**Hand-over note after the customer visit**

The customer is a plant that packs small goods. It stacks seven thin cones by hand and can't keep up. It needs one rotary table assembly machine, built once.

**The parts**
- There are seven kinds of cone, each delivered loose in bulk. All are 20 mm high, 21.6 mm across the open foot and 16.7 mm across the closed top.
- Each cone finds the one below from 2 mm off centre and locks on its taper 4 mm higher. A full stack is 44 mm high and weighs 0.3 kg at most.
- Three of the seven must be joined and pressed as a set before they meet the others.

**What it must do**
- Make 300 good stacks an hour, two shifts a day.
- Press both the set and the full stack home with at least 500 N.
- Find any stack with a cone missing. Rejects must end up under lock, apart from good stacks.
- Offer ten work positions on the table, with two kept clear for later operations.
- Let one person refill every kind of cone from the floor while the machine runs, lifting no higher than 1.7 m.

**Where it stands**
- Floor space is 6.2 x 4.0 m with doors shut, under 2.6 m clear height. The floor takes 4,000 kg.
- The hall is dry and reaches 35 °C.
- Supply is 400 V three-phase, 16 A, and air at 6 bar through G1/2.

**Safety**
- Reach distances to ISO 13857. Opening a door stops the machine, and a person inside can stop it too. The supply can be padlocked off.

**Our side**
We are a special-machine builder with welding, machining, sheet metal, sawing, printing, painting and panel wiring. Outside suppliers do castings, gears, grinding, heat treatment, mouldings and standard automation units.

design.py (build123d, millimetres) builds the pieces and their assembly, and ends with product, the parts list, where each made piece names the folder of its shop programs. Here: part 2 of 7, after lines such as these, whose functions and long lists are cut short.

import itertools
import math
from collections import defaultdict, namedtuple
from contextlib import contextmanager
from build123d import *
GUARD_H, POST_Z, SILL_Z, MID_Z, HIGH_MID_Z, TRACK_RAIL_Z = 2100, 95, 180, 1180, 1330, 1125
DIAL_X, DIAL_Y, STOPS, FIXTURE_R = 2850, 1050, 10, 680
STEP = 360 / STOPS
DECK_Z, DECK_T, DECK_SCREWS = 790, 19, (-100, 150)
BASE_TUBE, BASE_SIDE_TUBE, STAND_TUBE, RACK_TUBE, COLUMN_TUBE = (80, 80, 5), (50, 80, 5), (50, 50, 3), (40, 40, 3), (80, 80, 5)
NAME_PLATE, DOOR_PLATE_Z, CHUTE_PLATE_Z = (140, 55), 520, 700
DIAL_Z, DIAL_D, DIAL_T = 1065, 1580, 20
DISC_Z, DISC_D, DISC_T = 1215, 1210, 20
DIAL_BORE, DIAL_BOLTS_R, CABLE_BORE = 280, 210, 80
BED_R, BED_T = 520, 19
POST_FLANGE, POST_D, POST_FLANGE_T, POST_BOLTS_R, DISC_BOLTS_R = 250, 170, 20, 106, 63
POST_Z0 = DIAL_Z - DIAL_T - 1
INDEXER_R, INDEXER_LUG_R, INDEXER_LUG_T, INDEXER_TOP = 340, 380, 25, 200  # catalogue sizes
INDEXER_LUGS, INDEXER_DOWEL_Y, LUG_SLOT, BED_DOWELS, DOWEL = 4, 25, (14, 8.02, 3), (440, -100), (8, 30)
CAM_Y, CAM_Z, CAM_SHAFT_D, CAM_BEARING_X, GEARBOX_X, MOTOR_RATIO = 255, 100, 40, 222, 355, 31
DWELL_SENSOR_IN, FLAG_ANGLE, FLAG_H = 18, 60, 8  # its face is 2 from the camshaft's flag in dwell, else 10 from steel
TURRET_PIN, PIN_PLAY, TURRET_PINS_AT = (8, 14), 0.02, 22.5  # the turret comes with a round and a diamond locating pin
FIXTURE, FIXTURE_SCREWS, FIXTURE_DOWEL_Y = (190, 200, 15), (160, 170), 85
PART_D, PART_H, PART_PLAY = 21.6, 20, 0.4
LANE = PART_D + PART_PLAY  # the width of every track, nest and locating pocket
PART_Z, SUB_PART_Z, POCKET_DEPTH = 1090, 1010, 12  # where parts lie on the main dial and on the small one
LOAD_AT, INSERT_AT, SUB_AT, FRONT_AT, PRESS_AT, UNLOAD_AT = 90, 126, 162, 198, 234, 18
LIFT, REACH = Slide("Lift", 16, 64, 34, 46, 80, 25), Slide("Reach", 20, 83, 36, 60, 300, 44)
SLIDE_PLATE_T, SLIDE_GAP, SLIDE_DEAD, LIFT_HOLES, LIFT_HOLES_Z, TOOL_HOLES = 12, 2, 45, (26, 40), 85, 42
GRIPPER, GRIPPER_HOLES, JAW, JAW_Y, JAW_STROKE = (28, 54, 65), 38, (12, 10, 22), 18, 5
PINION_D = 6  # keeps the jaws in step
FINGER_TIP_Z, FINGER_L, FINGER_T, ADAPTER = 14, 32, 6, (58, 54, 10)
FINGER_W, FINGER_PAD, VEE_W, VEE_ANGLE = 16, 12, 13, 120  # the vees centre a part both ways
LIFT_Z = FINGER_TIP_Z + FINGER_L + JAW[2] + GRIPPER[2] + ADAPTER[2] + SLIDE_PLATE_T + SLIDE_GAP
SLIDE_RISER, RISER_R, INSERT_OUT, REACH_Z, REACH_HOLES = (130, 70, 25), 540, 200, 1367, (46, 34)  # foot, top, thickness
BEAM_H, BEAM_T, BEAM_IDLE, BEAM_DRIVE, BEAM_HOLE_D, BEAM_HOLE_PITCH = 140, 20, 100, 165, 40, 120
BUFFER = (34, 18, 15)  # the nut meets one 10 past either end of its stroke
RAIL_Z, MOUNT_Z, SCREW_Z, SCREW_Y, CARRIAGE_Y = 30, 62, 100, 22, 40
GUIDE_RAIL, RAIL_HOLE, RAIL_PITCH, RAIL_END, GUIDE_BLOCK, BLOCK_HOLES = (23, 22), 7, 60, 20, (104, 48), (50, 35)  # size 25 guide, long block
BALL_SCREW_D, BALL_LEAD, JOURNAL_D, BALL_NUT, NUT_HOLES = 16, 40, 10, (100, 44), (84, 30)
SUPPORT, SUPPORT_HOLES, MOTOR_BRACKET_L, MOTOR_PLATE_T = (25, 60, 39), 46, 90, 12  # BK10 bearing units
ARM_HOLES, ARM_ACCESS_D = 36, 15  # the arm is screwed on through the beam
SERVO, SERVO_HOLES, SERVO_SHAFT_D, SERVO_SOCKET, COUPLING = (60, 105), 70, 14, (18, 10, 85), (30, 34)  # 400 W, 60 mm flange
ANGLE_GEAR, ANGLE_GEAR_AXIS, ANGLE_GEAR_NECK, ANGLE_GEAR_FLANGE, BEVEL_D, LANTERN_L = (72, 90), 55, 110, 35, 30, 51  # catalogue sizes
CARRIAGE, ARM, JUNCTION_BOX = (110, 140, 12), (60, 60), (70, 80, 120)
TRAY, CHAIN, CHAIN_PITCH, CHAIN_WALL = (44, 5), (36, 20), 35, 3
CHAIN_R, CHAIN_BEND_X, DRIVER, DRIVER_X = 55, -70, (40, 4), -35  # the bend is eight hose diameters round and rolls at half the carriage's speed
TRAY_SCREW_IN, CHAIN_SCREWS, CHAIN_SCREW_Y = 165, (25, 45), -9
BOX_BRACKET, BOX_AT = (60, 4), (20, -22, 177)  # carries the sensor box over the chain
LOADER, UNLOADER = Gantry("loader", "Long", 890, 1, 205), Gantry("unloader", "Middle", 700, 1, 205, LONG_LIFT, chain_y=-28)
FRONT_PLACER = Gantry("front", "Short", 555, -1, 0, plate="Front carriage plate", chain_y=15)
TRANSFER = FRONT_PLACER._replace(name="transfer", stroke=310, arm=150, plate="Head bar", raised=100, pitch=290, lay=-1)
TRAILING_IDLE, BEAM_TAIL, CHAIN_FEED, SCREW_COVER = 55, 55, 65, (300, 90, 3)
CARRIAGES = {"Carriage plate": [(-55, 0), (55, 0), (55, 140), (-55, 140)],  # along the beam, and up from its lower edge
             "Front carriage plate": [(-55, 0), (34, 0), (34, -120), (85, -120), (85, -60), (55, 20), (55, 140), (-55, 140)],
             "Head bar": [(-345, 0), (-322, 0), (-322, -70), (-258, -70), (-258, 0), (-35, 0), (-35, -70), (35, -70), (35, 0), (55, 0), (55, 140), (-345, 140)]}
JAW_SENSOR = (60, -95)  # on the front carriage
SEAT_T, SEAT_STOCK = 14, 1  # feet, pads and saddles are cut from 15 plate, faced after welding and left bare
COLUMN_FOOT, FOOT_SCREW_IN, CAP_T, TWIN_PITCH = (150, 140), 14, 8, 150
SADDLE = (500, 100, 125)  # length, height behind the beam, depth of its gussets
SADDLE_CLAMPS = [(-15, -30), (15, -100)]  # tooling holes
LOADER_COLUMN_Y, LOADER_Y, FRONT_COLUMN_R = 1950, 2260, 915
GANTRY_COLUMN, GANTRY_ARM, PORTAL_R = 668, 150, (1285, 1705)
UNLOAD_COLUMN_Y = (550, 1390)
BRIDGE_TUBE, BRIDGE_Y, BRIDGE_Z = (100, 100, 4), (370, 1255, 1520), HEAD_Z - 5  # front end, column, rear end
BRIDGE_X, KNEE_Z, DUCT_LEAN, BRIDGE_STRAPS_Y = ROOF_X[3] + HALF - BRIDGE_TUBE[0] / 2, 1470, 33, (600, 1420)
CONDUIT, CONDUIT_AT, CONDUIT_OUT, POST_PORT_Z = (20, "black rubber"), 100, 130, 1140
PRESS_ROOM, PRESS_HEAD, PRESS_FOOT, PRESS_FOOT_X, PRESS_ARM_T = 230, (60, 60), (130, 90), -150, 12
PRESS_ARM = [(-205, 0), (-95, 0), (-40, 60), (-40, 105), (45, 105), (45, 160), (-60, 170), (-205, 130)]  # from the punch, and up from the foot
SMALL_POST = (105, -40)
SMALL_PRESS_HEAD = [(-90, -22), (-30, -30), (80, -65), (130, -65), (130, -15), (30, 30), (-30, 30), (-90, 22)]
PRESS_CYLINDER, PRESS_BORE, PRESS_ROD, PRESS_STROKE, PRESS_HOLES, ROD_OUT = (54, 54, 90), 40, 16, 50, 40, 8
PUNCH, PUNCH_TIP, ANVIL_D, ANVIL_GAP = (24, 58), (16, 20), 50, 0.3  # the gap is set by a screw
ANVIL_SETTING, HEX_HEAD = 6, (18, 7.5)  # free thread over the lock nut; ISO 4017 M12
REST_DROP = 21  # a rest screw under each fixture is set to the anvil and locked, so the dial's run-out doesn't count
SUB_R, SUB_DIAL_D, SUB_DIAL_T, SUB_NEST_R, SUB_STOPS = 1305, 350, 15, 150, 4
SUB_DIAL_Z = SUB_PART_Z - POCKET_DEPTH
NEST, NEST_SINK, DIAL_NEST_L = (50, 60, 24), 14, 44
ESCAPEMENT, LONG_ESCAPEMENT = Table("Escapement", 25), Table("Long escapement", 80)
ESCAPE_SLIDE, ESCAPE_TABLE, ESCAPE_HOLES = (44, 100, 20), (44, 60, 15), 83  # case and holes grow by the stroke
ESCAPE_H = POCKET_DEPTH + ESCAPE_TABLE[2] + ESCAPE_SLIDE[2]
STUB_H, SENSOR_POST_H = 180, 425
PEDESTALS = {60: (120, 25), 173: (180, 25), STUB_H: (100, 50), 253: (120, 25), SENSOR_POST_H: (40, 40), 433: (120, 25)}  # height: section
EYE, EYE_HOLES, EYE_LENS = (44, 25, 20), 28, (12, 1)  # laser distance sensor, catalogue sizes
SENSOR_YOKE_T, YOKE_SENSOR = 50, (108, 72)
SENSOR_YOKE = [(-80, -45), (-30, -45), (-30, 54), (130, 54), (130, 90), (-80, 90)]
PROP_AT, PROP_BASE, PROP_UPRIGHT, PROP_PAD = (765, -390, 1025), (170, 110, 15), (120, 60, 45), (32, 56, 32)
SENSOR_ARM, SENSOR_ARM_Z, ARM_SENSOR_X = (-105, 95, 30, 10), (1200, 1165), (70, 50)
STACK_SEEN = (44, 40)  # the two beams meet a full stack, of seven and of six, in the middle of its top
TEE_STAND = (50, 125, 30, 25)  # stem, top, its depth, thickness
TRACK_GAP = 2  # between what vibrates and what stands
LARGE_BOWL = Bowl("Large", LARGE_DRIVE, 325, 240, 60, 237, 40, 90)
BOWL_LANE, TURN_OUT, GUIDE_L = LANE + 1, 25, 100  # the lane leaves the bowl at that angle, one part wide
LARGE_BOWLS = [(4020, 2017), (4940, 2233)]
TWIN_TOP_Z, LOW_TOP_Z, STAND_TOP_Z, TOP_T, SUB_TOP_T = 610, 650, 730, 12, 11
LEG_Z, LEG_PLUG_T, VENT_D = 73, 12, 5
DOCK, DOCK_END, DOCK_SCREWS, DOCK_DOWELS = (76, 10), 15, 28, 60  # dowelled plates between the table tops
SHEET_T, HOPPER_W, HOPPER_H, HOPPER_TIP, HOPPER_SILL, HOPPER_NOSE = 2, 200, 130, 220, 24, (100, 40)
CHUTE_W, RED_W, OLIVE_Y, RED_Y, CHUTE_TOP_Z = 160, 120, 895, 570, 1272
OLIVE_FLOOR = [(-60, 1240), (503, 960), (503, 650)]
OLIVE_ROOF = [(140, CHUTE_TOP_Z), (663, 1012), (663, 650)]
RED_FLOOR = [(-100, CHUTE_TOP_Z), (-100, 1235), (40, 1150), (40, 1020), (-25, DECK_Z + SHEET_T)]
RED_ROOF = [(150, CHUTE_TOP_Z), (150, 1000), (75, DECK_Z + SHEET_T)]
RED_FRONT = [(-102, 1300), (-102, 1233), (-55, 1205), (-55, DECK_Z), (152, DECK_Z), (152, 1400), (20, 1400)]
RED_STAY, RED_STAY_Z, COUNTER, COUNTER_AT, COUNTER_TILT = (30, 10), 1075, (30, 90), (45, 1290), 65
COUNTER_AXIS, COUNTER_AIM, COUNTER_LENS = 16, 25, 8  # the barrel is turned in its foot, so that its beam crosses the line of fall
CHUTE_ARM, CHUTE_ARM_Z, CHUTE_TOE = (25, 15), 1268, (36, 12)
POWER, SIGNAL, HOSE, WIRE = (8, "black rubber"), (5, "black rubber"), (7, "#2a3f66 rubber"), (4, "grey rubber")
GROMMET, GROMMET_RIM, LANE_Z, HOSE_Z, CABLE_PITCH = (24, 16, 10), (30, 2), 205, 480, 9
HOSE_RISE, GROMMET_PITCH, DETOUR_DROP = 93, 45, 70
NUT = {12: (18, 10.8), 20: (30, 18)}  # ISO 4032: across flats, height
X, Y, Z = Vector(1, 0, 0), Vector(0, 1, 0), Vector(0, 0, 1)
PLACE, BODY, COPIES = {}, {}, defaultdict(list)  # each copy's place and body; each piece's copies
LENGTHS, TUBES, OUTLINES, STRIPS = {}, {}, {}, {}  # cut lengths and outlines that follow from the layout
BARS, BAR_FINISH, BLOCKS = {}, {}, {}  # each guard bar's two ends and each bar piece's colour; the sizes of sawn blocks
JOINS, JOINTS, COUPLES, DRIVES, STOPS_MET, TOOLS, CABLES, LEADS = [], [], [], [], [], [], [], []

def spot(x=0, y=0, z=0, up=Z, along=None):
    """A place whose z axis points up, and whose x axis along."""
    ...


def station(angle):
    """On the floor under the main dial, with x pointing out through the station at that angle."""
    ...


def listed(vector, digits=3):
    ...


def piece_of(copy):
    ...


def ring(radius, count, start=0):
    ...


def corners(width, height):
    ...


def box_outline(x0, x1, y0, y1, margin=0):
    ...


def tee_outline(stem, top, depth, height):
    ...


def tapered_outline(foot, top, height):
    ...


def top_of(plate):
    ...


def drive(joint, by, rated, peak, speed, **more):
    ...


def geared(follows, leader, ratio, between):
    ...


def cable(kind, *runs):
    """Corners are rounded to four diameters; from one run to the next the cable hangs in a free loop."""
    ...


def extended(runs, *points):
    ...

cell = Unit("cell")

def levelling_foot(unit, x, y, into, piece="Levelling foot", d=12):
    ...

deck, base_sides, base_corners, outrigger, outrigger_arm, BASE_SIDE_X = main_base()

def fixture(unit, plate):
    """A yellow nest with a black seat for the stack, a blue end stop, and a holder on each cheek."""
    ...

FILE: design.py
def main_dial():
    centre = cell.at(station(0))
    seat, pins = centre.group("indexer bed"), [Vector(s * INDEXER_LUG_R, -INDEXER_DOWEL_Y, DECK_Z + BED_T) for s in (1, -1)]
    bed = seat.plate("Indexer bed", ring(BED_R, 8, 22.5), BED_T, Pos(Z=DECK_Z))
    seat.dowels(*DOWEL, pins, bed, BED_T - 1)
    centre.fit(seat)
    centre.bore(bed, "clear", (0, 0, DECK_Z + BED_T), -Z, CABLE_BORE, BED_T)
    centre.pin([(s * BED_DOWELS[0], BED_DOWELS[1], DECK_Z + BED_T) for s in (-1, 1)], [bed], deck, proud=-5)
    on = Pos(Z=DECK_Z + BED_T)
    cam, motor = on * spot(0, CAM_Y, CAM_Z, X, Y), on * spot(GEARBOX_X, CAM_Y, CAM_Z, Y, X)
    ends = [on * spot(s * CAM_BEARING_X, CAM_Y, CAM_Z, X * s, Y) for s in (-1, 1)]
    housing, turret, camshaft, stator, rotor, *_ = centre.put_unit([
        ("Indexer housing", on, "frame"), ("Indexer turret", on, "dial"), ("Indexer camshaft", cam, "camshaft"),
        ("Indexer motor", motor, "frame"), ("Indexer rotor", motor, "indexer rotor"), ("Indexer gearbox", motor, "frame"),
        ("Turret bearing outer ring", on, "frame"), ("Turret bearing inner ring", on, "dial"),
        *[("Camshaft bearing", end, "frame") for end in ends]], travel=400)
    lug_z = DECK_Z + BED_T + INDEXER_LUG_T
    centre.screw("Cap M12x65", [(x, y, lug_z) for x, y in ring(INDEXER_LUG_R, INDEXER_LUGS)], Z, [housing, bed], deck)
    centre.bore(housing, "ream", pins[0], Z, DOWEL[0], INDEXER_LUG_T)
    centre.window(housing, Pos(pins[1] + Z * (INDEXER_LUG_T / 2)), *LUG_SLOT)  # the second dowel stands in a slot
    sensor = (-CAM_BEARING_X - 50, CAM_Y + 12, DECK_Z + BED_T + CAM_Z)
    centre.put("Dwell sensor", spot(*sensor, -X), -X, 60)
    centre.bore(housing, "tap", sensor, X, 12, DWELL_SENSOR_IN)
    centre.lead(SIGNAL, deck, (sensor[0] - 40, *sensor[1:]), (sensor[0] - 100, *sensor[1:]), (-BED_R, CAM_Y + 60, sensor[2]))
    centre.lead(POWER, deck, *[(GEARBOX_X + x, CAM_Y + 180, sensor[2]) for x in (125, 185)])
    centre.joint("dial", "hinge", "frame", (0, 0, DIAL_Z), Z)
    centre.joint("camshaft", "hinge", "frame", tuple(cam.position), X)
    centre.joint("indexer rotor", "hinge", "frame", tuple(motor.position), Y)
    geared("camshaft", "dial", STOPS, [camshaft, turret])
    geared("indexer rotor", "camshaft", MOTOR_RATIO, [rotor, camshaft])
    # 5.1 N m x 31 x 0.9 at the camshaft, x 10 x 0.85 / 2.35 where the cam is steepest; 45 kg m2 moved a step in 1 s ask 160
    drive("dial", [stator, rotor], 500, 1000, 63, brake=True)

    table = centre.group("dial plate", Pos(Z=DIAL_Z - DIAL_T))
    dial = table.put("Dial", body="dial")
    for x, y in ring(FIXTURE_R, STOPS, LOAD_AT):
        table.put("Lock nut M12", spot(x, y, 0, -Z), -Z, 30, "dial")
        table.screw("Hex M12x40", [(x, y, -REST_DROP)], -Z, [], dial)
    centre.fit(table)
    for x, y in ring(DIAL_BOLTS_R, 2, TURRET_PINS_AT):
        centre.bore(dial, "ream", (x, y, DIAL_Z), -Z, TURRET_PIN[0], DIAL_T)
    centre.screw("Hex M12x40", [(x, y, DIAL_Z) for x, y in ring(DIAL_BOLTS_R, 8)], Z, [dial], turret)
    for k in range(STOPS):
        seat = cell.at(station(LOAD_AT + k * STEP) * Pos(FIXTURE_R, 0, DIAL_Z))
        plate = seat.put("Fixture plate", body="dial")
        seat.screw("Cap M8x30", [(x, y, FIXTURE[2]) for x, y in corners(*FIXTURE_SCREWS)], Z, [plate], dial)
        seat.pin([(0, s * FIXTURE_DOWEL_Y, FIXTURE[2]) for s in (-1, 1)], [plate], dial)
        fixture(seat.at(Pos(Z=FIXTURE[2])), plate)
    post = centre.put("Centre post", Pos(Z=POST_Z0), travel=300)
    centre.screw("Countersunk M10x40", [(x, y, POST_Z0 + POST_FLANGE_T) for x, y in ring(POST_BOLTS_R, 4)], Z, [post], housing)
    centre.pin([(x, y, POST_Z0 + POST_FLANGE_T) for x, y in ring(POST_BOLTS_R, 2, 45)], [post], housing, proud=-8, together=False)
    top = centre.group("fixed disc")
    disc = top.put("Fixed disc", Pos(Z=DISC_Z - DISC_T))
    risers = {}
    for angle in (INSERT_AT, SUB_AT):
        foot, head_w, t = SLIDE_RISER
        arm = top.at(Rot(Z=angle) * Pos(RISER_R, -(REACH.depth + t) / 2, DISC_Z))
        pins = [(foot / 2 - 14, 0, 0)]
        arm.dowels(*DOWEL, pins, disc, DISC_T - 2)
        risers[angle] = arm.on_edge("Slide riser", tapered_outline(foot, head_w, REACH_Z - DISC_Z + 33), t)
        arm.bore(risers[angle], "ream", pins[0], Z, DOWEL[0], 14)
        arm.screw("Countersunk M10x40", [(s * 30, 0, -DISC_T) for s in (-1, 1)], -Z, [disc], risers[angle])
    centre.fit(top)
    centre.screw("Countersunk M10x40", [(x, y, DISC_Z) for x, y in ring(DISC_BOLTS_R, 6)], Z, [disc], post)
    centre.pin([(x, y, DISC_Z) for x, y in ring(DISC_BOLTS_R, 2, 30)], [disc], post, proud=-5)
    return disc, risers


disc, slide_risers = main_dial()


# ---------------------------------------------------------------- heads, placers, gantries and presses
def guided_cylinder(unit, size, place, name, on, way, out=0):
    """The case stands on z = 0 of place; the plate hangs under it and goes out along -z."""
    case, rods = unit.put_unit([(f"{size.name} case", place, on), (f"{size.name} rods", place * Pos(Z=-out), name)], way)
    unit.at(place).joint(name, "slide", on, (0, 0, 0), -Z, [-out, size.stroke - out])
    push = round(0.6 * math.pi * size.bore ** 2 / 4)  # at 6 bar
    drive(name, [case, rods], round(0.75 * push), push, 300)
    return case, rods


def slide_table(unit, size, name, into, out=0):
    """The unit's origin lies on the seat, under the table at home; the table goes out along y."""
    middle, high = size.stroke / 2, ESCAPE_SLIDE[2]
    case, table = unit.put_unit([(f"{size.name} case", Pos(0, middle), "frame"), ("Slide table", Pos(0, out), name)], travel=60)
    unit.screw("Cap M5x20", [(0, middle + s * (middle + ESCAPE_HOLES / 2), high / 2) for s in (-1, 1)], Z, [case], into, high / 2)
    unit.joint(name, "slide", "frame", (0, 0, 0), Y, [-out, size.stroke - out])
    drive(name, [case, table], 90, 120, min(5 * size.stroke, 300))
    return table


def eye(unit, at, up, target, into):
    """A sensor on the face that looks toward up, aimed at target. Gives the first two points of its cable."""
    at, aim = Vector(at), Vector(target) - Vector(at)
    aim = (aim - up * aim.dot(up)).normalized()
    on = unit.at(spot(*at, up, aim))
    sensor = on.put("Laser sensor", travel=30, body=BODY[into])
    on.screw("Cap M4x20", [(s * EYE_HOLES / 2, 0, EYE[2] / 2) for s in (-1, 1)], Z, [sensor], into, sunk=EYE[2] / 2)
    return [tuple(at + up * (EYE[2] / 2) - aim * (EYE[0] / 2 + back)) for back in (0, 30)]


def lift_screws(unit, case, into, z=LIFT_HOLES_Z):
    """Through a lift's case, whose own frame is the unit's, into what stands behind it."""
    unit.screw("Cap M5x45", [(s * LIFT_HOLES[0] / 2, LIFT.depth / 2, z + s * LIFT_HOLES[1] / 2) for s in (-1, 1)], Y, [case], into)


def head(unit, name, carrier, size=LIFT, back=True, holes_z=LIFT_HOLES_Z):
    """Lift and gripper, raised, over the origin of the unit's frame; the carrier's face lies toward -y.
    Gives the first runs of their two hoses, which rise and then turn back, if they have room to."""
    group, lift, jaw = unit.group(f"{name} head", Pos(Z=size.stroke)), f"{name} lift", f"{name} jaw"
    case, rods = guided_cylinder(group, size, Pos(Z=LIFT_Z), lift, BODY[carrier], Z)
    hand = group.group(f"{name} gripper", Pos(Z=FINGER_TIP_Z + FINGER_L + JAW[2]))
    counter, synchroniser = f"{name} counter jaw", f"{name} pinion"
    body, first, second, pinion = hand.put_unit([("Gripper body", Location(), lift), ("Gripper jaw", Location(), jaw), ("Gripper jaw", Rot(Z=180), counter), ("Gripper pinion", Location(), synchroniser)])
    for turn, copy in ((0, first), (180, second)):
        side = hand.at(Rot(Z=turn))
        finger = side.put("Finger", spot(-FINGER_W / 2, JAW_Y + JAW[1] / 2, -JAW[2], X, Y), Y, 40, BODY[copy])
        side.screw("Countersunk M4x16", [(0, JAW_Y + JAW[1] / 2 + FINGER_T, 9 - JAW[2])], Y, [finger], copy)
        side.joint(BODY[copy], "slide", lift, (0, JAW_Y, 0), -Y, [0, JAW_STROKE])
    hand.joint(synchroniser, "hinge", lift, (0, 0, 0), -Z)
    geared(synchroniser, jaw, math.degrees(2 / PINION_D), [pinion, first])
    geared(counter, synchroniser, math.radians(PINION_D / 2), [second, pinion])
    drive(jaw, [body, first], 45, 60, 50)
    adapter = hand.put("Gripper adapter", Pos(Z=GRIPPER[2]), body=lift)
    hand.screw("Cap M5x20", [(0, s * GRIPPER_HOLES / 2, GRIPPER[2] + ADAPTER[2]) for s in (-1, 1)], Z, [adapter], body)
    group.fit(hand, -Z, 60)
    hand.steps = group.steps
    hand.screw("Cap M4x20", [(s * TOOL_HOLES / 2, 0, GRIPPER[2]) for s in (-1, 1)], -Z, [adapter], rods)
    unit.fit(group, Y, 100)
    lift_screws(unit.at(Pos(Z=size.stroke + LIFT_Z)), case, carrier, holes_z)
    TOOLS.append({"on": body, "at": listed(unit.point(0, 0, size.stroke + FINGER_TIP_Z)), "payload_kg": 0.5})
    top, port, out = LIFT_Z + size.stroke + SLIDE_DEAD, FINGER_TIP_Z + FINGER_L + JAW[2] + 40, GRIPPER[1] / 2
    hose = group.run((8, out, port), (8, out + 30, port), (8, out + 30, port + 40), body=lift)
    over = lambda x, y, z: group.run((x, y, z), (x, y, top + HOSE_RISE), *[(x, -35, top + HOSE_RISE)] * back, body=BODY[carrier])
    return [over(-8, 0, top)], [hose, over(8, out + 30, top - 10)]


def radial_placer(name, angle, out):
    """A guided cylinder on the fixed disc that carries a head out to a track and back over a fixture."""
    line = cell.at(station(angle))
    group = line.group(f"{name} placer")
    front, height = FIXTURE_R - LIFT.depth / 2 - SLIDE_PLATE_T - SLIDE_GAP, REACH_Z
    case, rods = guided_cylinder(group, REACH, spot(front, 0, height, -X, Z), f"{name} reach", "frame", Z, out)
    hoses = head(group.at(Pos(FIXTURE_R + out, 0, PART_Z) * Rot(Z=-90)), name, rods, holes_z=height - PART_Z - LIFT.stroke - LIFT_Z)
    line.fit(group)
    line.screw("Cap M5x45", [(RISER_R + x, REACH.depth / 2, height + z) for x, z in corners(*REACH_HOLES)], Y, [case], slide_risers[angle])
    rear, inner = front - REACH.stroke - SLIDE_DEAD, CABLE_BORE / 2 - 14
    LEADS.append((HOSE, deck, [line.run((rear, 0, height), (inner - 12, 0, height))]))
    for y, runs in zip((4, -4), hoses):
        LEADS.append((HOSE, deck, [*runs, line.run((rear + 40, y, height + 140), (inner, y, height + 140))]))


def servo(unit, place, body, into):
    """Gives stator and rotor, and the frame of the motor's flange."""
    on = unit.at(place)
    stator, rotor = on.put_unit([("Servo stator", Location(), "frame"), ("Servo rotor", Location(), body)], travel=60)
    on.screw("Cap M5x20", [(x, y, 10) for x, y in ring(SERVO_HOLES / 2, 4, 45)], Z, [stator], into)
    return stator, rotor, on


def hanging_servo(unit, name, spindle, bracket, coupling):
    """A bevel gearbox on the motor bracket, with a second coupling in its neck and the servo under it; y points up."""
    turning, side = f"{name} rotor", ANGLE_GEAR_FLANGE
    below = spot(0, -ANGLE_GEAR_NECK, ANGLE_GEAR_AXIS, -Y, X)
    case, output, shaft = unit.put_unit([("Angle gear case", Location(), "frame"), ("Angle gear output", Location(), spindle), ("Angle gear input", below, turning)], travel=60)
    unit.screw("Cap M5x45", [(x, y, side) for x, y in ring(SERVO_HOLES / 2, 4, 45)], Z, [case], bracket, sunk=ANGLE_GEAR[1] - side)
    sleeve = unit.put("Shaft coupling", below * Pos(Z=-15 - COUPLING[1]), -Y, 80, turning, clamp=[shaft])
    stator, rotor, flange = servo(unit, below, turning, case)
    JOINS.extend([[coupling, output, "clamp"], [sleeve, rotor, "clamp"]])
    flange.joint(turning, "hinge", "frame", (0, 0, 0), Z)
    geared(turning, spindle, 1, [shaft, output])
    return stator, rotor, flange


def sensor_box(unit, into):
    box = unit.put("Sensor box", way=[Y * 10, Z * 150], body=BODY[into])
    unit.screw("Button M5x12", [(0, s * (JUNCTION_BOX[1] / 2 + 8), 5) for s in (-1, 1)], Z, [box], into)


def gantry(unit, size, tool_x, mounts, table, drop):
    """A ball screw axis. The unit's origin is the tool point at the idle end of the stroke; the motor lies toward
    hand * x and the beam toward -y. mounts: (x, copy) of the pads that carry it; its cables go down at
    drop, which is measured along and behind the beam. Gives the beam."""
    name, hand, lay, stroke, chain_y = size.name, size.hand, size.lay, size.stroke, size.chain_y
    idle_end = TRAILING_IDLE if size.pitch else BEAM_IDLE
    screw_start, at = idle_end + size.pitch - BEAM_IDLE, idle_end + tool_x
    length = LENGTHS[f"{size.size} guide rail"] = screw_start + screw_length(size)
    line = unit.at(Pos(-hand * idle_end, -tool_reach(size), beam_height(size)))
    axis, traverse, spindle = line.group(f"{name} axis"), f"{name} traverse", f"{name} screw"
    face = lambda x, z, y=0: spot(hand * x, y, z, Y, X * hand)
    along = lambda x: spot(hand * x, SCREW_Y, SCREW_Z, X * hand, -Y)
    beam = axis.plate(f"{name.capitalize()} beam", box_outline(*sorted((hand * BEAM_TAIL * bool(size.pitch), -hand * length)), 0, BEAM_H), BEAM_T, spot(0, -BEAM_T, 0, Y, -X), Y)
    for x in range(BEAM_IDLE, length - BEAM_DRIVE + BEAM_HOLE_D, BEAM_HOLE_PITCH) if size is LOADER else ():
        axis.bore(beam, "clear", (hand * x, 0, SCREW_Z), -Y, BEAM_HOLE_D, BEAM_T)
    runners = sorted({0, size.pitch})
    rail, *blocks = axis.put_unit([(f"{size.size} guide rail", face(0, RAIL_Z), "frame"), *[("Guide block", face(at + x, RAIL_Z), traverse) for x in runners]], Y)
    for covered in (False, True):
        holes = [x for x in range(RAIL_END, length - 10, RAIL_PITCH) if covered == any(abs(x - at - runner) <= GUIDE_BLOCK[0] / 2 + 10 for runner in runners)]
        axis.screw("Cap M6x30", [(hand * x, GUIDE_RAIL[1] - 9, RAIL_Z) for x in holes], Y, [rail], beam, sunk=9, hole=RAIL_HOLE)
    axis.steps[-1]["aside"] = dict.fromkeys(blocks, listed(axis.way(X * hand) * math.copysign(1.5 * GUIDE_BLOCK[0], length / 2 - at)))

    train = axis.group(f"{name} drive train")
    screw, nut = train.put_unit([(f"{name.capitalize()} ball screw", along(screw_start), spindle), ("Ball nut", face(at + size.pitch, SCREW_Z), traverse)])
    buffers = [train.put("End buffer", along(x), X * hand * s, 140) for x, s in ((screw_start + SUPPORT[0], -1), (length - MOTOR_BRACKET_L - BUFFER[2], 1))]
    idle = train.put("Idle support", face(screw_start, SCREW_Z), X * -hand, 60, glue=buffers[:1])
    bracket = train.put("Motor bracket", face(length, SCREW_Z), X * hand, 120, glue=buffers[1:])
    coupling = train.put("Shaft coupling", along(length - 5 - COUPLING[1]), X * hand, 80, spindle, clamp=[screw])
    if size is TRANSFER:
        stator, rotor, flange = hanging_servo(train.at(along(length + MOTOR_PLATE_T)), name, spindle, bracket, coupling)
    else:
        stator, rotor, flange = servo(train, along(length + MOTOR_PLATE_T), spindle, bracket)
        JOINS.append([coupling, rotor, "clamp"])
    axis.fit(train, Y, 100)
    for x, support in ((screw_start + SUPPORT[0] / 2, idle), (length - MOTOR_BRACKET_L + SUPPORT[0] / 2, bracket)):
        axis.screw("Cap M6x40", [(hand * x, SUPPORT[2] - 14, SCREW_Z + s * SUPPORT_HOLES / 2) for s in (-1, 1)], Y, [support], beam, sunk=14)

    run, roll, feed = length - MOTOR_BRACKET_L, f"{name} chain", hand * CHAIN_FEED * bool(size.pitch)
    start, rolls = min(0, hand * run), sorted((-hand * tool_x / 2, hand * (stroke - tool_x) / 2))
    bed = axis.at(Pos(start, -BEAM_T, BEAM_H))
    tray = bed.plate(f"{size.size} chain tray", box_outline(0, run, min(0, BEAM_T + chain_y - TRAY[0] / 2), BEAM_T + max(0, chain_y + TRAY[0] / 2)), TRAY[1], Location())
    bed.screw("Countersunk M6x25", [(x, BEAM_T / 2, TRAY[1]) for x in (TRAY_SCREW_IN, run - TRAY_SCREW_IN)], Z, [tray], beam)
    bend_x, tray_z, fixed_end = hand * at + feed + rolls[lay < 0] + lay * CHAIN_BEND_X, BEAM_H + TRAY[1], start + run * (lay > 0)
    chain_z, laid = tray_z + CHAIN[1] / 2, Rot(Z=90 - 90 * lay)
    chain, _ = axis.put_unit([(f"{size.size} drag chain", Pos(fixed_end - lay * run, chain_y, tray_z) * laid, "frame"), ("Drag chain bend", Pos(bend_x, chain_y, chain_z + CHAIN_R) * laid, roll)])
    axis.screw("Button M5x12", [(fixed_end - lay * x, chain_y + CHAIN_SCREW_Y, tray_z + CHAIN_WALL) for x in CHAIN_SCREWS], Z, [chain], tray)
    line.fit(axis, Y, 100)
    for x, pad in mounts:
        line.screw("Cap M8x30", [(hand * idle_end + x + s * 20, 0, MOUNT_Z) for s in (-1, 1)], Y, [beam], pad)

    slide = line.at(Pos(hand * at, 0, 0))
    front, sunk, arm_z = CARRIAGE_Y + CARRIAGE[2], 6, MOUNT_Z - size.raised
    holder = plate = slide.plate(size.plate, [(-x, z) for x, z in CARRIAGES[size.plate][::-1]], CARRIAGE[2], spot(0, CARRIAGE_Y, 0, Y, -X), Y, body=traverse)
    for runner, block in zip(runners, blocks):
        slide.screw("Button M6x16", [(hand * runner + x, front - sunk, RAIL_Z + z) for x, z in corners(*BLOCK_HOLES)], Y, [plate], block, sunk)
    slide.screw("Button M6x16", [(hand * size.pitch + x, front - sunk, SCREW_Z + z) for x, z in corners(*NUT_HOLES)], Y, [plate], nut, sunk)
    if size.arm:
        holder, holes = slide.put(f"Carriage arm {size.arm}", spot(0, front, arm_z, Y, X), Y, body=traverse), (-ARM_HOLES / 2, ARM_HOLES / 2)
        for x in () if size.raised else holes:
            slide.bore(beam, "clear", (x, 0, arm_z), -Y, ARM_ACCESS_D, BEAM_T)
        slide.screw("Cap M8x30", [(x, CARRIAGE_Y, arm_z) for x in holes], -Y, [plate], holder, way_in=[-Y * (front + 2 * BEAM_T + 10)])
    (wide, t), loop_z, driver_z, driver_x = DRIVER, chain_z + 2 * CHAIN_R, tray_z + 2 * CHAIN_R, feed + lay * DRIVER_X
    knee, link_end = (front + t / 2, driver_z - t / 2), driver_x - lay * wide / 2
    driver = slide.strip("Long chain driver" if chain_y < 0 else "Short chain driver", [(knee[0], BEAM_H - 18), knee, (chain_y - CHAIN[0] / 2, knee[1])], wide, t, spot(driver_x - wide / 2, 0, 0, X, Y), Y, body=traverse)
    slide.screw("Button M5x12", [(driver_x + s * wide / 4, front + t, BEAM_H - 9) for s in (-1, 1)], Y, [driver], plate)
    link = slide.put("Drag chain end", Pos(driver_x, chain_y, driver_z), Y, 60, traverse)
    slide.screw("Button M5x12", [(driver_x + s * wide / 4, chain_y + CHAIN_SCREW_Y, driver_z + CHAIN_WALL) for s in (-1, 1)], Z, [link], driver)

    hoses, box_z = head(unit.at(Pos(hand * tool_x, 0, 0)), name, holder, size.lift), arm_z + ARM[1] / 2
    box_y, port_z = front + JUNCTION_BOX[1] / 2 + 20, box_z + 103
    if size.arm and not size.pitch:
        (box_x, box_y, box_z), (wide, t) = BOX_AT, BOX_BRACKET
        profile = [(front + t / 2, BEAM_H - 18), (front + t / 2, box_z - t / 2), (box_y - JUNCTION_BOX[1] / 2 - 16, box_z - t / 2)]
        shelf = slide.strip("Box bracket", profile, wide, t, spot(box_x - wide / 2, 0, 0, X, Y), Y, body=traverse)
        slide.screw("Button M5x12", [(box_x + s * wide / 4, front + t, BEAM_H - 9) for s in (-1, 1)], Y, [shelf], plate)
        sensor_box(slide.at(Pos(BOX_AT)), shelf)
    if size.arm:
        for x, runs in zip((8, 24), hoses):
            cable(HOSE, *extended(runs, *[slide.point(x, box_y + JUNCTION_BOX[1] / 2 + dy, port_z) for dy in (45, 0)]))
        hoses = [[], []]
    if size.pitch:
        sensor_box(slide.at(Pos(0, box_y, box_z)), holder)
        for y, runs in zip((-25, 13), head(unit.at(Pos(hand * (tool_x + size.pitch), -size.arm, 0)), "blue", plate, back=False)):
            cable(HOSE, *extended(runs, slide.point(hand * JUNCTION_BOX[0] / 2, box_y + y, port_z)))
        hoses = [[slide.run((0, box_y + y, box_z + JUNCTION_BOX[2]), (0, box_y + y, loop_z), (feed + lay * x, box_y + y, loop_z), body=traverse)] for x, y in ((10, -16), (26, 0))]
    # The chain's lower run is drawn at its longest, and its upper run as a line
    cable((CHAIN[1], "black plastic"), line.run((bend_x, chain_y, loop_z), (bend_x + 2 * lay, chain_y, loop_z), body=roll), slide.run(*[(link_end - lay * x, chain_y, loop_z) for x in (2, 0)], body=traverse))
    out = max(hand * length, 35) if lay > 0 else fixed_end - 35
    for k, (kind, runs) in enumerate(zip((SIGNAL if size.arm else HOSE, HOSE), hoses)):
        y, x, rise = chain_y + 2 + 8 * k, hand * (idle_end + drop[0] + GROMMET_PITCH * k), feed + lay * (10 + 16 * k)
        runs = extended(runs, *[slide.point(rise, y, port_z)] * (not size.pitch), slide.point(rise, y, loop_z)) if runs else [slide.run((link_end + DRIVER[0], y, loop_z), body=traverse)]
        runs = extended(runs, slide.point(link_end, y, loop_z))
        bend = [line.at(Pos(bend_x, y, chain_z + CHAIN_R) * laid * Rot(Y=-angle)).run((1, 0, CHAIN_R), (-1, 0, CHAIN_R), body=roll) for angle in (0, 60, 120, 180)]
        line.lead(kind, table, (fixed_end - lay * CHAIN_SCREWS[1], y, chain_z), (out, y, chain_z), (out, -drop[1], chain_z), (x, -drop[1], chain_z), loops=runs + bend)
    end, socket_y, socket_z = (line.frame.inverse() * flange.frame * Pos(SERVO[0] / 2 + SERVO_SOCKET[1], 0, SERVO_SOCKET[2])).position
    over = chain_z + 12
    line.lead(POWER, table, (end, socket_y, socket_z), (end, -drop[1], socket_z), (end, -drop[1], over), (hand * (idle_end + drop[0] + 2 * GROMMET_PITCH), -drop[1], over))
    if size is FRONT_PLACER:  # a sensor sees whether the raised jaws hold a part
        x, z = JAW_SENSOR
        tail = eye(slide, (x, front, z), Y, (0, 0, LIFT.stroke + PART_H / 2 - beam_height(size)), plate)
        cable(WIRE, slide.run(*tail, (tail[1][0], front + LIFT.depth / 2, MOUNT_Z), (LIFT.width / 2, front + LIFT.depth / 2, MOUNT_Z), body=traverse))
    if size is TRANSFER:  # a cover over the screw's driven end
        (long, high, t), gear = SCREW_COVER, line.at(Pos(hand * (length + MOTOR_PLATE_T + 15), SCREW_Y + ANGLE_GEAR[0] / 2, SCREW_Z))
        cover = gear.on_edge("Screw cover", box_outline(-15, long - 15, ANGLE_GEAR[0] / 2 - high, ANGLE_GEAR[0] / 2), t, (0, t / 2, 0), Y)
        gear.screw("Button M5x12", [(0, t, s * 12) for s in (-1, 1)], Y, [cover], COPIES["Angle gear case"][0])

    line.joint(traverse, "slide", "frame", (hand * (at + size.pitch), SCREW_Y, RAIL_Z), X * hand, [-tool_x, stroke - tool_x])
    line.joint(spindle, "hinge", "frame", (hand * length, SCREW_Y, SCREW_Z), X * hand)
    geared(spindle, traverse, -360 / BALL_LEAD, [screw, nut])
    line.joint(roll, "slide", "frame", (bend_x, chain_y, chain_z), X, rolls)
    COUPLES.append({"follows": roll, "drive": traverse, "ratio": hand / 2, "cable": True})
    drive(traverse, [stator, rotor], 179, 537, 800)  # the high lead keeps the longest screw below its whirling speed
    return beam


def screw_length(size):
    return size.stroke + BEAM_IDLE + BEAM_DRIVE


def tool_reach(size):
    return CARRIAGE_Y + CARRIAGE[2] + size.arm + LIFT.depth / 2


def beam_height(size):
    return size.lift.stroke + LIFT_Z + LIFT_HOLES_Z - MOUNT_Z + size.raised


def anchor(unit, foot, x, y, z, table, screw="Cap M10x30", dowels=(1,)):
    """Four screws in the corners of a foot, and a dowel in one or both ends."""
    half_x, half_y = (half - FOOT_SCREW_IN for half in OUTLINES[piece_of(foot)][0][2])
    unit.screw(screw, [(x + dx, y + dy, z + SEAT_T) for dx, dy in corners(2 * half_x, 2 * half_y)], Z, [foot], table)
    unit.pin([(x + s * half_x, y, z + SEAT_T) for s in dowels], [foot], table, proud=5)

def twin_stand(unit, size, x, arm=0):
    """Two columns on one foot, with a gusseted saddle behind the beam of a gantry whose frame is the unit's. arm: how far they stand back."""
    tube, (long, high, gusset) = COLUMN_TUBE[0], SADDLE
    on = unit.at(Pos(x, -tool_reach(size) - BEAM_T - SEAT_T - arm - tube / 2, DECK_Z - PART_Z))
    stand, beam_z, wide = on.group(f"{size.name} stand"), PART_Z - DECK_Z + beam_height(size), TWIN_PITCH + tube
    top = SEAT_T + GANTRY_COLUMN
    foot = stand.plate("Twin column foot", corners(COLUMN_FOOT[0] + TWIN_PITCH, COLUMN_FOOT[1]), SEAT_T, Location())
    posts = [stand.tube("Gantry column", COLUMN_TUBE, (s * TWIN_PITCH / 2, 0, SEAT_T), (s * TWIN_PITCH / 2, 0, top), vent=True, weld=[foot]) for s in (-1, 1)]
    for s, post in zip((-1, 1), posts):
        stand.plate("Column cap", corners(tube, tube), CAP_T, Pos(s * TWIN_PITCH / 2, 0, top), weld=[post])
    if arm:
        roots = [Vector(s * TWIN_PITCH / 2, tube / 2, beam_z) for s in (-1, 1)]
        posts = [stand.tube("Gantry arm", COLUMN_TUBE, root, root + Y * arm, Y, vent=True, weld=[post]) for root, post in zip(roots, posts)]
    outline = [(-wide / 2, -gusset), (wide / 2, -gusset), (long / 2, 0), (long / 2, high), (-long / 2, high), (-long / 2, 0)]
    saddle = stand.on_edge("Beam saddle", outline, SEAT_T, (0, arm + (tube + SEAT_T) / 2, beam_z), Y, weld=posts)
    for along, up in SADDLE_CLAMPS:
        stand.bore(saddle, "clear", (along, arm + tube / 2, beam_z + up), Y, 6, SEAT_T + SEAT_STOCK)
    on.fit(stand, Z, 100)
    anchor(on, foot, 0, 0, 0, deck, dowels=(-1, 1))
    return [(x + s * TWIN_PITCH / 2, saddle) for s in (-1, 1)]


def ram(unit, name, head_plate):
    """A cylinder with its punch, hung under a head plate; the unit's origin is the nest's floor. Gives its hose's start."""
    under, body = PRESS_ROOM - PRESS_CYLINDER[2], f"{name} ram"
    barrel, rod = unit.put_unit([("Press cylinder", Pos(Z=under), "frame"), ("Press rod", Pos(Z=under), body)], -Z, 40)
    unit.screw("Cap M6x30", [(x, y, PRESS_ROOM + SEAT_T) for x, y in corners(PRESS_HOLES, PRESS_HOLES)], Z, [head_plate], barrel)
    punch = unit.put("Punch", spot(0, 0, under - ROD_OUT, -Z, X), -Z, 30, body)
    unit.bore(punch, "tap", (0, 0, under - ROD_OUT), -Z, 12, 18)
    unit.joint(body, "slide", "frame", (0, 0, under), -Z, [0, PRESS_STROKE])
    drive(body, [barrel, rod], 560, 750, 80)  # at 6 bar
    return [(0, PRESS_CYLINDER[1] / 2 + y, under + 50) for y in (0, 40)]


def anvil(unit, name, table, under_dial):
    """Takes a press's force from under the dial, on a screw that is set and locked; the unit's origin lies on the table."""
    group, piece, rest = unit.group(f"{name} anvil"), f"{name.capitalize()} anvil", under_dial - ANVIL_GAP - HEX_HEAD[1]
    LENGTHS[piece] = round(rest - NUT[12][1] - ANVIL_SETTING)
    post = group.put(piece)
    group.put("Lock nut M12", Pos(Z=LENGTHS[piece]))
    group.screw("Hex M12x40", [(0, 0, rest)], Z, [], post)
    unit.fit(group, X, 200)
    unit.screw("Countersunk M10x40", [(0, 0, -OUTLINES[piece_of(table)][1])], -Z, [table], post)


def main_press():
    """A teal arm reaches from the fixed disc over the fixture and seats the finished stack."""
    line = cell.at(station(PRESS_AT) * Pos(FIXTURE_R, 0, PART_Z))
    anvil(line.at(Pos(Z=DECK_Z - PART_Z)), "main", deck, DIAL_Z - DIAL_T - REST_DROP - HEX_HEAD[1] - DECK_Z)
    group, level = line.group("main press"), DISC_Z - PART_Z
    foot = group.plate("Main press foot", corners(*PRESS_FOOT[::-1]), SEAT_T, Pos(PRESS_FOOT_X, 0, level) * Rot(Z=90))
    arm = group.on_edge("Main press arm", PRESS_ARM, PRESS_ARM_T, (0, 0, level + SEAT_T), weld=[foot])
    hose = ram(group, "main", group.plate("Main press head", corners(*PRESS_HEAD), SEAT_T, Pos(Z=PRESS_ROOM), -Z, weld=[arm]))
    line.fit(group, Z, 100)
    anchor(line.at(Pos(PRESS_FOOT_X) * Rot(Z=90)), foot, 0, 0, level, disc, "Cap M8x30")
    LEADS.append((HOSE, deck, [line.run(*hose, (22 - FIXTURE_R, 0, hose[1][2]))]))


def small_press(unit, table):
    """A slim post with a flat arm over the small dial; the unit's origin is the nest's floor, and x points away from the dial."""
    (x, y), level = SMALL_POST, DECK_Z - SUB_PART_Z
    anvil(unit.at(Pos(Z=level)), "small", table, SUB_DIAL_Z - SUB_DIAL_T - DECK_Z)
    group = unit.group("small press")
    foot = group.plate("Column foot", corners(*COLUMN_FOOT), SEAT_T, Pos(x, y, level))
    post = group.tube("Small press column", STAND_TUBE, (x, y, level + SEAT_T), (x, y, PRESS_ROOM), vent=True, weld=[foot])
    hose = ram(group, "small", group.plate("Small press head", SMALL_PRESS_HEAD, SEAT_T, Pos(Z=PRESS_ROOM), weld=[post]))
    unit.fit(group, X, 250)
    anchor(unit, foot, x, y, level, table)
    unit.lead(HOSE, table, *hose, (x, *hose[1][1:]), detour=Y * -200)


def from_below(unit, bar, table, width, way_in=None):
    """Two screws through the table into what stands on it at the unit's origin."""
    unit.screw("Cap M8x40", [(s * max(width / 2 - 30, 12), 0, -OUTLINES[piece_of(table)][1]) for s in (-1, 1)], -Z, [table], bar, way_in=way_in)
    return bar


def pedestal(unit, place, height, table, screws_in=None):
    """A flat bar on end, named by its height; place lies on the table, with x along the bar's width."""
    piece, section = f"Pedestal {height:g}", PEDESTALS[height]
    BLOCKS[piece] = (*section, height)
    return from_below(unit.at(place), unit.put(piece, place), table, section[0], screws_in)


def tee_stand(unit, place, height, table):
    stem, top, depth, t = TEE_STAND
    return from_below(unit.at(place), unit.at(place).on_edge("Tee stand", tee_outline(stem, top, depth, height), t), table, stem)


def nest_screws(unit, nest, into):
    unit.screw("Cap M4x20", [(0, s * TOOL_HOLES / 2, POCKET_DEPTH - NEST_SINK) for s in (-1, 1)], Z, [nest], into, NEST_SINK)


def nest_sensor(unit, nest, *points):
    """Looks through the back of the pocket at the unit's origin; its lead joins the slide's hose at points."""
    back, z = NEST[0] / 2, POCKET_DEPTH / 2
    unit.put("Part sensor", spot(back, 0, z, X), X, 40, BODY[nest])
    unit.bore(nest, "tap", (back, 0, z), -X, 5, back - LANE / 2)
    cable(WIRE, unit.run((back + 18, 0, z), (back + 30, 0, z), body=BODY[nest]), unit.run(*points))


def escapement(unit, name, table, port=1, size=ESCAPEMENT, side=1, stand=pedestal):
    """Takes the first part off a track and shifts it toward side * y; the unit's origin is the nest at the track, x the flow."""
    top, drop, middle, body = -ESCAPE_H, round(unit.point(0, 0, 0).Z - top_of(table)), side * size.stroke / 2, f"{name} escapement"
    post = stand(unit, Pos(0, middle, -drop) * Rot(Z=90), drop + top, table)
    carrier = slide_table(unit.at(Pos(Z=top) * Rot(Z=90 - 90 * side)), size, body, post)
    nest = unit.put("Escapement nest", Pos(Z=-POCKET_DEPTH), body=body)
    nest_screws(unit, nest, carrier)
    half, z = ESCAPE_SLIDE[0] / 2, top + ESCAPE_SLIDE[2] / 2
    nest_sensor(unit, nest, *[(half + out, side * (size.stroke + 30), z) for out in (20, 0)])
    unit.lead(HOSE, table, (port * half, middle, z), (port * (half + 35), middle, z))


HAND_OVER_R = FIXTURE_R + REACH.stroke
NEST_IN = LANE / 2 + TRACK_GAP  # from a track's end to the middle of its nest


def hand_over():
    """Raises a sub-assembly from the small dial's level to the main dial's. A sensor on its orange yoke sees that the small dial's nest is cleared."""
    on = cell.at(station(SUB_AT) * Pos(HAND_OVER_R, 0, SUB_PART_Z))
    case_at, x, top = spot(0, 0, -POCKET_DEPTH - SLIDE_PLATE_T - SLIDE_GAP, -Z, Y), -(LIFT.depth + PEDESTALS[STUB_H][1]) / 2, DECK_Z + STUB_H - SUB_PART_Z
    post = pedestal(on, Pos(x, 0, DECK_Z - SUB_PART_Z) * Rot(Z=90), STUB_H, deck)
    case, rods = guided_cylinder(on, LIFT, case_at, "hand-over lift", "frame", X)
    lift_screws(on.at(case_at), case, post)
    nest_screws(on, on.put("Dial nest", Pos(Z=-POCKET_DEPTH), body="hand-over lift"), rods)
    on.lead(HOSE, deck, (0, -LIFT.width / 2, -90), (0, -LIFT.width / 2 - 40, -90))
    yoke = on.plate("Sensor yoke", SENSOR_YOKE, SENSOR_YOKE_T, Pos(Z=top))
    on.screw("Cap M6x60", [(x, s * DOCK_SCREWS / 2, top + SENSOR_YOKE_T) for s in (-1, 1)], Z, [yoke], post)
    tail = eye(on, (*YOKE_SENSOR, top + SENSOR_YOKE_T), Z, (SUB_R - SUB_NEST_R - HAND_OVER_R, 0, 0), yoke)
    on.lead(SIGNAL, deck, *tail, (-60, 120, tail[1][2]))


def dial_prop():
    """A cross cylinder on a dark pedestal slides a pad under the dial's rim while the two radial placers push their parts home."""
    (r, t, z), (long, wide, base_t), (reach, pad_w, pad_h) = PROP_AT, PROP_BASE, PROP_PAD
    on = cell.at(station(SUB_AT) * Pos(r + LIFT_HOLES_Z, t, DECK_Z))
    group, level = on.group("dial prop"), z - DECK_Z
    base = group.plate("Prop base", corners(long, wide), base_t, Location())
    upright = group.on_edge("Prop pedestal", tapered_outline(*PROP_UPRIGHT[:2], level - LIFT.depth / 2 - base_t), PROP_UPRIGHT[2], (0, 0, base_t))
    group.screw("Countersunk M10x40", [(s * 30, 0, 0) for s in (-1, 1)], -Z, [base], upright)
    case_at, face, top = spot(-LIFT_HOLES_Z, 0, level, X, Y), -LIFT_HOLES_Z - SLIDE_GAP - SLIDE_PLATE_T, DIAL_Z - DIAL_T - ANVIL_GAP - DECK_Z
    case, rods = guided_cylinder(group, LIFT, case_at, "dial prop", "frame", Z)
    lift_screws(group.at(case_at), case, upright)
    pad = group.on_edge("Prop pad", [(-reach, -pad_h), (0, -pad_h), (0, 0), (10 - reach, 0), (-reach, -3)], pad_w, (face, 0, top), -X, body="dial prop")
    group.screw("Cap M4x20", [(face - 10, s * TOOL_HOLES / 2, level) for s in (-1, 1)], -X, [pad], rods, sunk=reach - 10)
    on.fit(group, Z, 100)
    on.screw("Cap M8x30", [(x, y, base_t) for x, y in corners(long - 2 * FOOT_SCREW_IN, wide - 2 * FOOT_SCREW_IN)], Z, [base], deck)
    on.pin([(0, wide / 2 - FOOT_SCREW_IN, base_t)], [base], deck, proud=4)
    on.lead(HOSE, deck, (-30, -LIFT.width / 2, level), (-30, -wide / 2 - 25, level))


def fixture_sensors():
    """A grey post between two stations; its crossed arms aim a sensor at each fixture, and a wrong stack height marks a reject."""
    half = math.radians(STEP / 2)
    reach = FIXTURE_R * math.sin(half) * math.sqrt(2)
    on = cell.at(station(SUB_AT + STEP / 2) * Pos(FIXTURE_R * (math.cos(half) + math.sin(half))) * Rot(Z=135))
    (start, end, high, t), (wide, _) = SENSOR_ARM, PEDESTALS[SENSOR_POST_H]
    back = EYE[2] / 2 + t
    post = pedestal(on, Pos(-back - wide / 2, -back - wide / 2, DECK_Z), SENSOR_POST_H, deck)
    for turn, side, z, x, seen in zip((0, 90), (1, -1), SENSOR_ARM_Z, ARM_SENSOR_X, STACK_SEEN):
        line = on.at(Rot(Z=turn) * Pos(Z=z))
        arm = line.on_edge("Sensor arm", box_outline(start, end, -high / 2, high / 2), t, (0, side * (t / 2 - back), 0), Y * side, travel=30)
        line.screw("Cap M5x20", [(-back - wide / 2, side * (t - back), s * 7) for s in (-1, 1)], Y * side, [arm], post)
        tail = eye(line, (x, side * (t - back), 0), Y * side, (reach, 0, PART_Z + seen - z), arm)
        line.lead(SIGNAL, deck, *tail, (-40, side * 30, 0))


hand_over()
dial_prop()
fixture_sensors()
escapement(cell.at(station(INSERT_AT) * Pos(HAND_OVER_R, ESCAPEMENT.stroke, PART_Z) * Rot(Z=180)), "rear", deck)
main_press()
radial_placer("insert", INSERT_AT, INSERT_OUT)
radial_placer("module", SUB_AT, 0)


# ---------------------------------------------------------------- chutes and the unloader
UNLOAD_X, UNLOAD_Y = tuple(cell.at(station(UNLOAD_AT)).point(FIXTURE_R, 0, 0))[:2]


def duct(unit, title, floor, roof, outline, width, funnel=0, front=None):
    """Two flat sides with a folded floor and roof welded between them; x is the run."""
    inner = width - 2 * SHEET_T
    first = unit.plate(f"{title} side", outline, SHEET_T, spot(0, width / 2, 0, -Y, X), -Y)
    skins = [unit.strip(f"{title} {name}", line, inner, SHEET_T, spot(0, inner / 2, 0, -Y, X), -Y, weld=[first]) for name, line in (("floor", floor), ("roof", roof))]
    if funnel:  # two strips on the floor's end gather the parts to the middle
        (x0, z0), (x1, z1) = floor[-2:]
        slope = unit.at(spot(x1, 0, z1, Vector(z0 - z1, 0, x1 - x0), Vector(x1 - x0, 0, z1 - z0)) * Pos(Z=SHEET_T / 2))
        for s in (1, -1):
            guide_strip(slope, (-GUIDE_L * math.cos(math.radians(funnel)) - 2, s * (inner / 2 - 2)), -s * funnel, skins[0], -Y, travel=width)
    second = unit.plate(f"{title} front" if front else f"{title} side", front or outline, SHEET_T, spot(0, -inner / 2, 0, -Y, X), -Y, weld=skins)
    return first, second


def chute(title, y, width, floor, roof, outline, arm_x, arm_sides, front=None):
    """A duct that hangs from the fixed disc on cranked arms; arm_x: their foot and their end."""
    on, (high, t) = cell.at(Pos(UNLOAD_X, y)), CHUTE_ARM
    group, (x, end), (toe, sole) = on.group(f"{title.lower()} chute"), arm_x, CHUTE_TOE
    back, front_x = x - high / 2, x + high / 2
    crank = [(back - toe, DISC_Z), (front_x, DISC_Z), (front_x, CHUTE_ARM_Z - high), (end, CHUTE_ARM_Z - high), (end, CHUTE_ARM_Z), (x, CHUTE_ARM_Z),
             (back, CHUTE_ARM_Z - high / 2), (back, DISC_Z + sole), (back - toe, DISC_Z + sole)]
    sides, places = duct(group, f"{title} chute", floor, roof, outline, width, front=front), [s * (width + t) / 2 for s in arm_sides]
    arms = [group.on_edge(f"{title} chute arm", crank, t, (0, across, 0), Y * s if s else -X, weld=[sides[s < 0]] if s else COPIES[f"{title} chute floor"]) for s, across in zip(arm_sides, places)]
    on.fit(group, [Z * 30, X * 120, Z * 600] if front else Z, 700)
    for arm, across in zip(arms, places):
        on.screw("Cap M6x30", [(back - k * toe / 4, across, DISC_Z + sole) for k in (1, 3)], Z, [arm], disc)
    return on, sides[1]


def olive_chute():
    e, ((x0, z0), (x1, z1), (_, bottom)), ((x2, z2), (x3, z3), _) = SHEET_T, OLIVE_FLOOR, OLIVE_ROOF
    outline = [(x0 - e, z0 - e), (x1 - e, z1 - e), (x1 - e, bottom), (x3 + e, bottom), (x3 + e, z3 + e), (x2, z2 + e), (x0 - e, z2 + e)]
    on, _ = chute("Olive", OLIVE_Y, CHUTE_W, OLIVE_FLOOR, OLIVE_ROOF, outline, (-145, 20), (1, -1))
    on.plate("Name plate", corners(*NAME_PLATE), SHEET_T, spot(x3 + e / 2, 0, CHUTE_PLATE_Z, X, Y), X, glue=COPIES["Olive chute roof"])


def red_chute(column):
    """Passes the dial's rim and leans back to the tote. A stay ties it to the unloader's column, and a blue sensor counts the rejects."""
    e, left, right, face = SHEET_T, RED_FLOOR[-1][0], RED_ROOF[-1][0], -RED_W / 2
    outline = [(x - e, z - e * (z < CHUTE_TOP_Z)) for x, z in RED_FLOOR] + [(x + e, z - e * (z < CHUTE_TOP_Z)) for x, z in RED_ROOF[::-1]]
    on, front = chute("Red", RED_Y, RED_W, RED_FLOOR, RED_ROOF, outline, (-345, RED_FLOOR[0][0] - e / 2), (0,), RED_FRONT)
    on.window(deck, Pos((left + right) / 2, 0, DECK_Z), right - left, RED_W - 2 * e, 10)
    (high, t), start, post_x = RED_STAY, RED_ROOF[0][0] - 60, PLACE[column].position.X - UNLOAD_X
    stay = on.on_edge("Red chute stay", box_outline(start, round(post_x) + 25, -high / 2, high / 2), t, (0, face - t / 2, RED_STAY_Z), -Y, travel=50)
    on.screw("Cap M5x20", [(start + x, face - t, RED_STAY_Z) for x in (15, 40)], -Y, [stay], front)
    on.screw("Cap M8x30", [(post_x, face - t, RED_STAY_Z)], -Y, [stay], column)
    seat = on.at(spot(COUNTER_AT[0], face, COUNTER_AT[1], -Y, X) * Rot(Z=COUNTER_TILT))
    counter, (d, long) = seat.put("Reject counter", travel=50), COUNTER
    seat.screw("Button M5x12", [(s * (long / 2 + 12), 0, 6) for s in (-1, 1)], Z, [counter], front)
    seat.bore(front, "clear", (15 - long / 2, (COUNTER_AXIS + e / 2) * math.tan(math.radians(COUNTER_AIM)), 0), -Z, 14, e)
    tail = [tuple(seat.point(long / 2 + x, 0, d / 2 + 3)) for x in (0, 30)]
    cell.lead(SIGNAL, deck, *tail, (UNLOAD_X + RED_ROOF[0][0] - 20, tail[1][1] - 10, tail[1][2]), detour=Vector(-260, 270))


def unloader():
    """Two capped columns on the deck carry the unloading axis, and the front one steadies the red chute."""
    size, face = COLUMN_TUBE[0], UNLOAD_X + tool_reach(UNLOADER) + BEAM_T
    x, level, posts, mounts = face + SEAT_T + size / 2, PART_Z + beam_height(UNLOADER) + MOUNT_Z, [], []
    for k, y in enumerate(UNLOAD_COLUMN_Y, 1):
        stand = cell.group(f"unloader column {k}")
        foot = stand.plate("Column foot", corners(*COLUMN_FOOT), SEAT_T, Pos(x, y, DECK_Z))
        posts.append(stand.tube("Unloader column", COLUMN_TUBE, (x, y, DECK_Z + SEAT_T), (x, y, level + 50), vent=True, weld=[foot]))
        stand.plate("Column cap", corners(size, size), CAP_T, Pos(x, y, level + 50), weld=posts[-1:])
        mounts.append((y - RED_Y, stand.plate("Column pad", corners(size, size), SEAT_T, spot(face, y, level, X, Y), -X, weld=posts[-1:])))
        cell.fit(stand, Z, 100)
        anchor(cell, foot, x, y, DECK_Z, deck)
    red_chute(posts[0])
    gantry(cell.at(Pos(UNLOAD_X, RED_Y, PART_Z) * Rot(Z=90)), UNLOADER, OLIVE_Y - RED_Y, mounts, deck, (630, 123))
    lift = next(joint for joint in JOINTS if joint["name"] == "unloader lift")
    lift["after"] = {"unloader traverse": round(UNLOAD_Y - OLIVE_Y, 1)}  # it dips over the dial only, and lets go over a chute


def bridge():
    """A column on the fixed disc and a beam under the roof steady the disc. Their slanted brace is a cable duct, which ends in a hose.
    Gives the beam and the cable's way into the centre post."""
    size, x, (front, rear, end), lean = BRIDGE_TUBE[0], BRIDGE_X, BRIDGE_Y, math.radians(DUCT_LEAN)
    frame, under, wall = cell.group("bridge"), BRIDGE_Z - size, BRIDGE_TUBE[2]
    foot = frame.plate("Column foot", corners(*COLUMN_FOOT), SEAT_T, Pos(x, rear, DISC_Z))
    post = frame.tube("Disc column", BRIDGE_TUBE, (x, rear, DISC_Z + SEAT_T), (x, rear, under), vent=True, weld=[foot])
    beam = frame.tube("Bridge beam", BRIDGE_TUBE, (x, front, under + size / 2), (x, end, under + size / 2), weld=[post])
    for y, out in ((front, -Y), (end, Y)):
        frame.plate("Bridge cap", corners(size, size), wall, spot(x, y, under + size / 2, out, X), out, weld=[beam])
    knee, run = Vector(x, rear - size / 2, KNEE_Z), Vector(0, -math.sin(lean), math.cos(lean))
    mouth = knee + run * ((under - KNEE_Z) / run.Z)
    brace = frame.tube("Bridge duct", BRIDGE_TUBE, knee, mouth, -X, X.cross(run), (DUCT_LEAN - 90, DUCT_LEAN), weld=[post, beam])
    cell.fit(frame, Z, 100)
    anchor(cell, foot, x, rear, DISC_Z, disc)
    port, hole = knee + run * CONDUIT_AT, CONDUIT[0] + 2
    down = Vector(x - CONDUIT_OUT, port.Y, DISC_Z)
    inward = Vector(DIAL_X - down.X, DIAL_Y - down.Y).normalized()
    inside = Vector(DIAL_X, DIAL_Y, POST_PORT_Z) - inward * 15
    entry = mouth + (X + Z) * (size / 2)
    cell.bore(beam, "clear", entry, -X, GROMMET[0], wall)
    cell.put("Grommet", spot(*entry, X), X, 2 * GROMMET[2], press=[beam])
    cell.bore(beam, "clear", mouth, Z, hole, wall)
    cell.bore(brace, "clear", port - X * (size / 2), X, hole, wall)
    cell.bore(disc, "clear", down, -Z, hole, DISC_T)
    cell.bore(COPIES["Centre post"][0], "plain", inside - inward * (POST_D / 2 - 15), inward, 14, (POST_D - CABLE_BORE) / 2 + 2)
    hose = [port - X * (size / 2 - wall), port - X * CONDUIT_OUT, down - Z * DISC_T]
    cable(CONDUIT, ("frame", hose))
    return beam, [entry + X * 50, entry - X * (size / 2), mouth - Z * 20, port, hose[1], Vector(down.X, down.Y, POST_PORT_Z), inside]


olive_chute()
unloader()
bridge_beam, BRIDGE_WAY = bridge()
LONG_TRACKS_Y = [y + LARGE_BOWL.r + LARGE_BOWL.ledge / 2 for _, y in LARGE_BOWLS]
LOAD_END_Y = DIAL_Y + FIXTURE_R + LOADER.stroke
loader = cell.at(Pos(DIAL_X, LOAD_END_Y, PART_Z) * Rot(Z=-90))
gantry(loader, LOADER, LOAD_END_Y - LOADER_Y, twin_stand(loader, LOADER, LOAD_END_Y - LOADER_COLUMN_Y), deck, (680, 165))
front_line = cell.at(station(FRONT_AT) * Pos(FIXTURE_R, 0, PART_Z) * Rot(Z=180))
gantry(front_line, FRONT_PLACER, FRONT_PLACER.stroke, twin_stand(front_line, FRONT_PLACER, FIXTURE_R - FRONT_COLUMN_R, GANTRY_ARM), deck, (80, 165 + GANTRY_ARM))


# ---------------------------------------------------------------- stands and feeders
def frame_of(unit, legs, spans, top_z, title="Stand", section=STAND_TUBE, low=SILL_Z, footless=(), leg_z=LEG_Z):
    """Legs with a head rail and a low rail in each span (leg, leg), plugs and feet. Tubes are named by their length."""
    size, posts, rails = section[0], {}, {}

    def leg(k, way, welds):
        posts[k] = unit.tube(f"{title} leg {top_z - leg_z}", section, (*legs[k], leg_z), (*legs[k], top_z), way, weld=welds)

    leg(spans[0][0], Z, [])
    for a, b in spans:
        start, end = Vector(legs[a]), Vector(legs[b])
        run = (end - start).normalized()
        start, end = start + run * (size / 2), end - run * (size / 2)
        piece = f"{title} rail {(end - start).length:.0f}"
        ends = [posts[k] for k in (a, b) if k in posts]
        rails[a, b] = [unit.tube(piece, section, start + Z * (z - size / 2), end + Z * (z - size / 2), way, vent=True, weld=ends) for z, way in ((top_z, Z), (low, -Z))]
        if b not in posts:
            leg(b, run, rails[a, b])
    for k, post in posts.items():
        if k not in footless:
            levelling_foot(unit, *legs[k], unit.plate("Leg plug", corners(*STAND_TUBE[:2]), LEG_PLUG_T, Pos(*legs[k], leg_z - LEG_PLUG_T), -Z, weld=[post]))
    return rails


def round_about(count):
    return [(k, (k + 1) % count) for k in range(count)]


def table_top(unit, piece, outline, top_z, legs, rails, spans, thickness=TOP_T):
    top = unit.plate(piece, outline, thickness, Pos(Z=top_z - thickness))
    for a, b in spans:
        start, end = Vector(legs[a]), Vector(legs[b])
        inset = (end - start).normalized() * (STAND_TUBE[0] + 10)
        unit.screw("Countersunk M6x25", [start + inset + Z * top_z, end - inset + Z * top_z], Z, [top], rails[a, b][0])
    return top


def square_stand(name, frame, size, top_z, outline=None, thickness=TOP_T):
    """Four legs; the top is screwed to the two rails that run along y."""
    unit, legs = cell.group(f"{name} stand", frame), box_outline(*size)
    rails = frame_of(unit, legs, round_about(4), top_z - thickness, leg_z=LEG_Z + TOP_T - thickness)
    return unit, table_top(unit, f"{name.capitalize()} stand top", outline or box_outline(*size, STAND_TUBE[0] / 2), top_z, legs, rails, [(1, 2), (3, 0)], thickness), rails
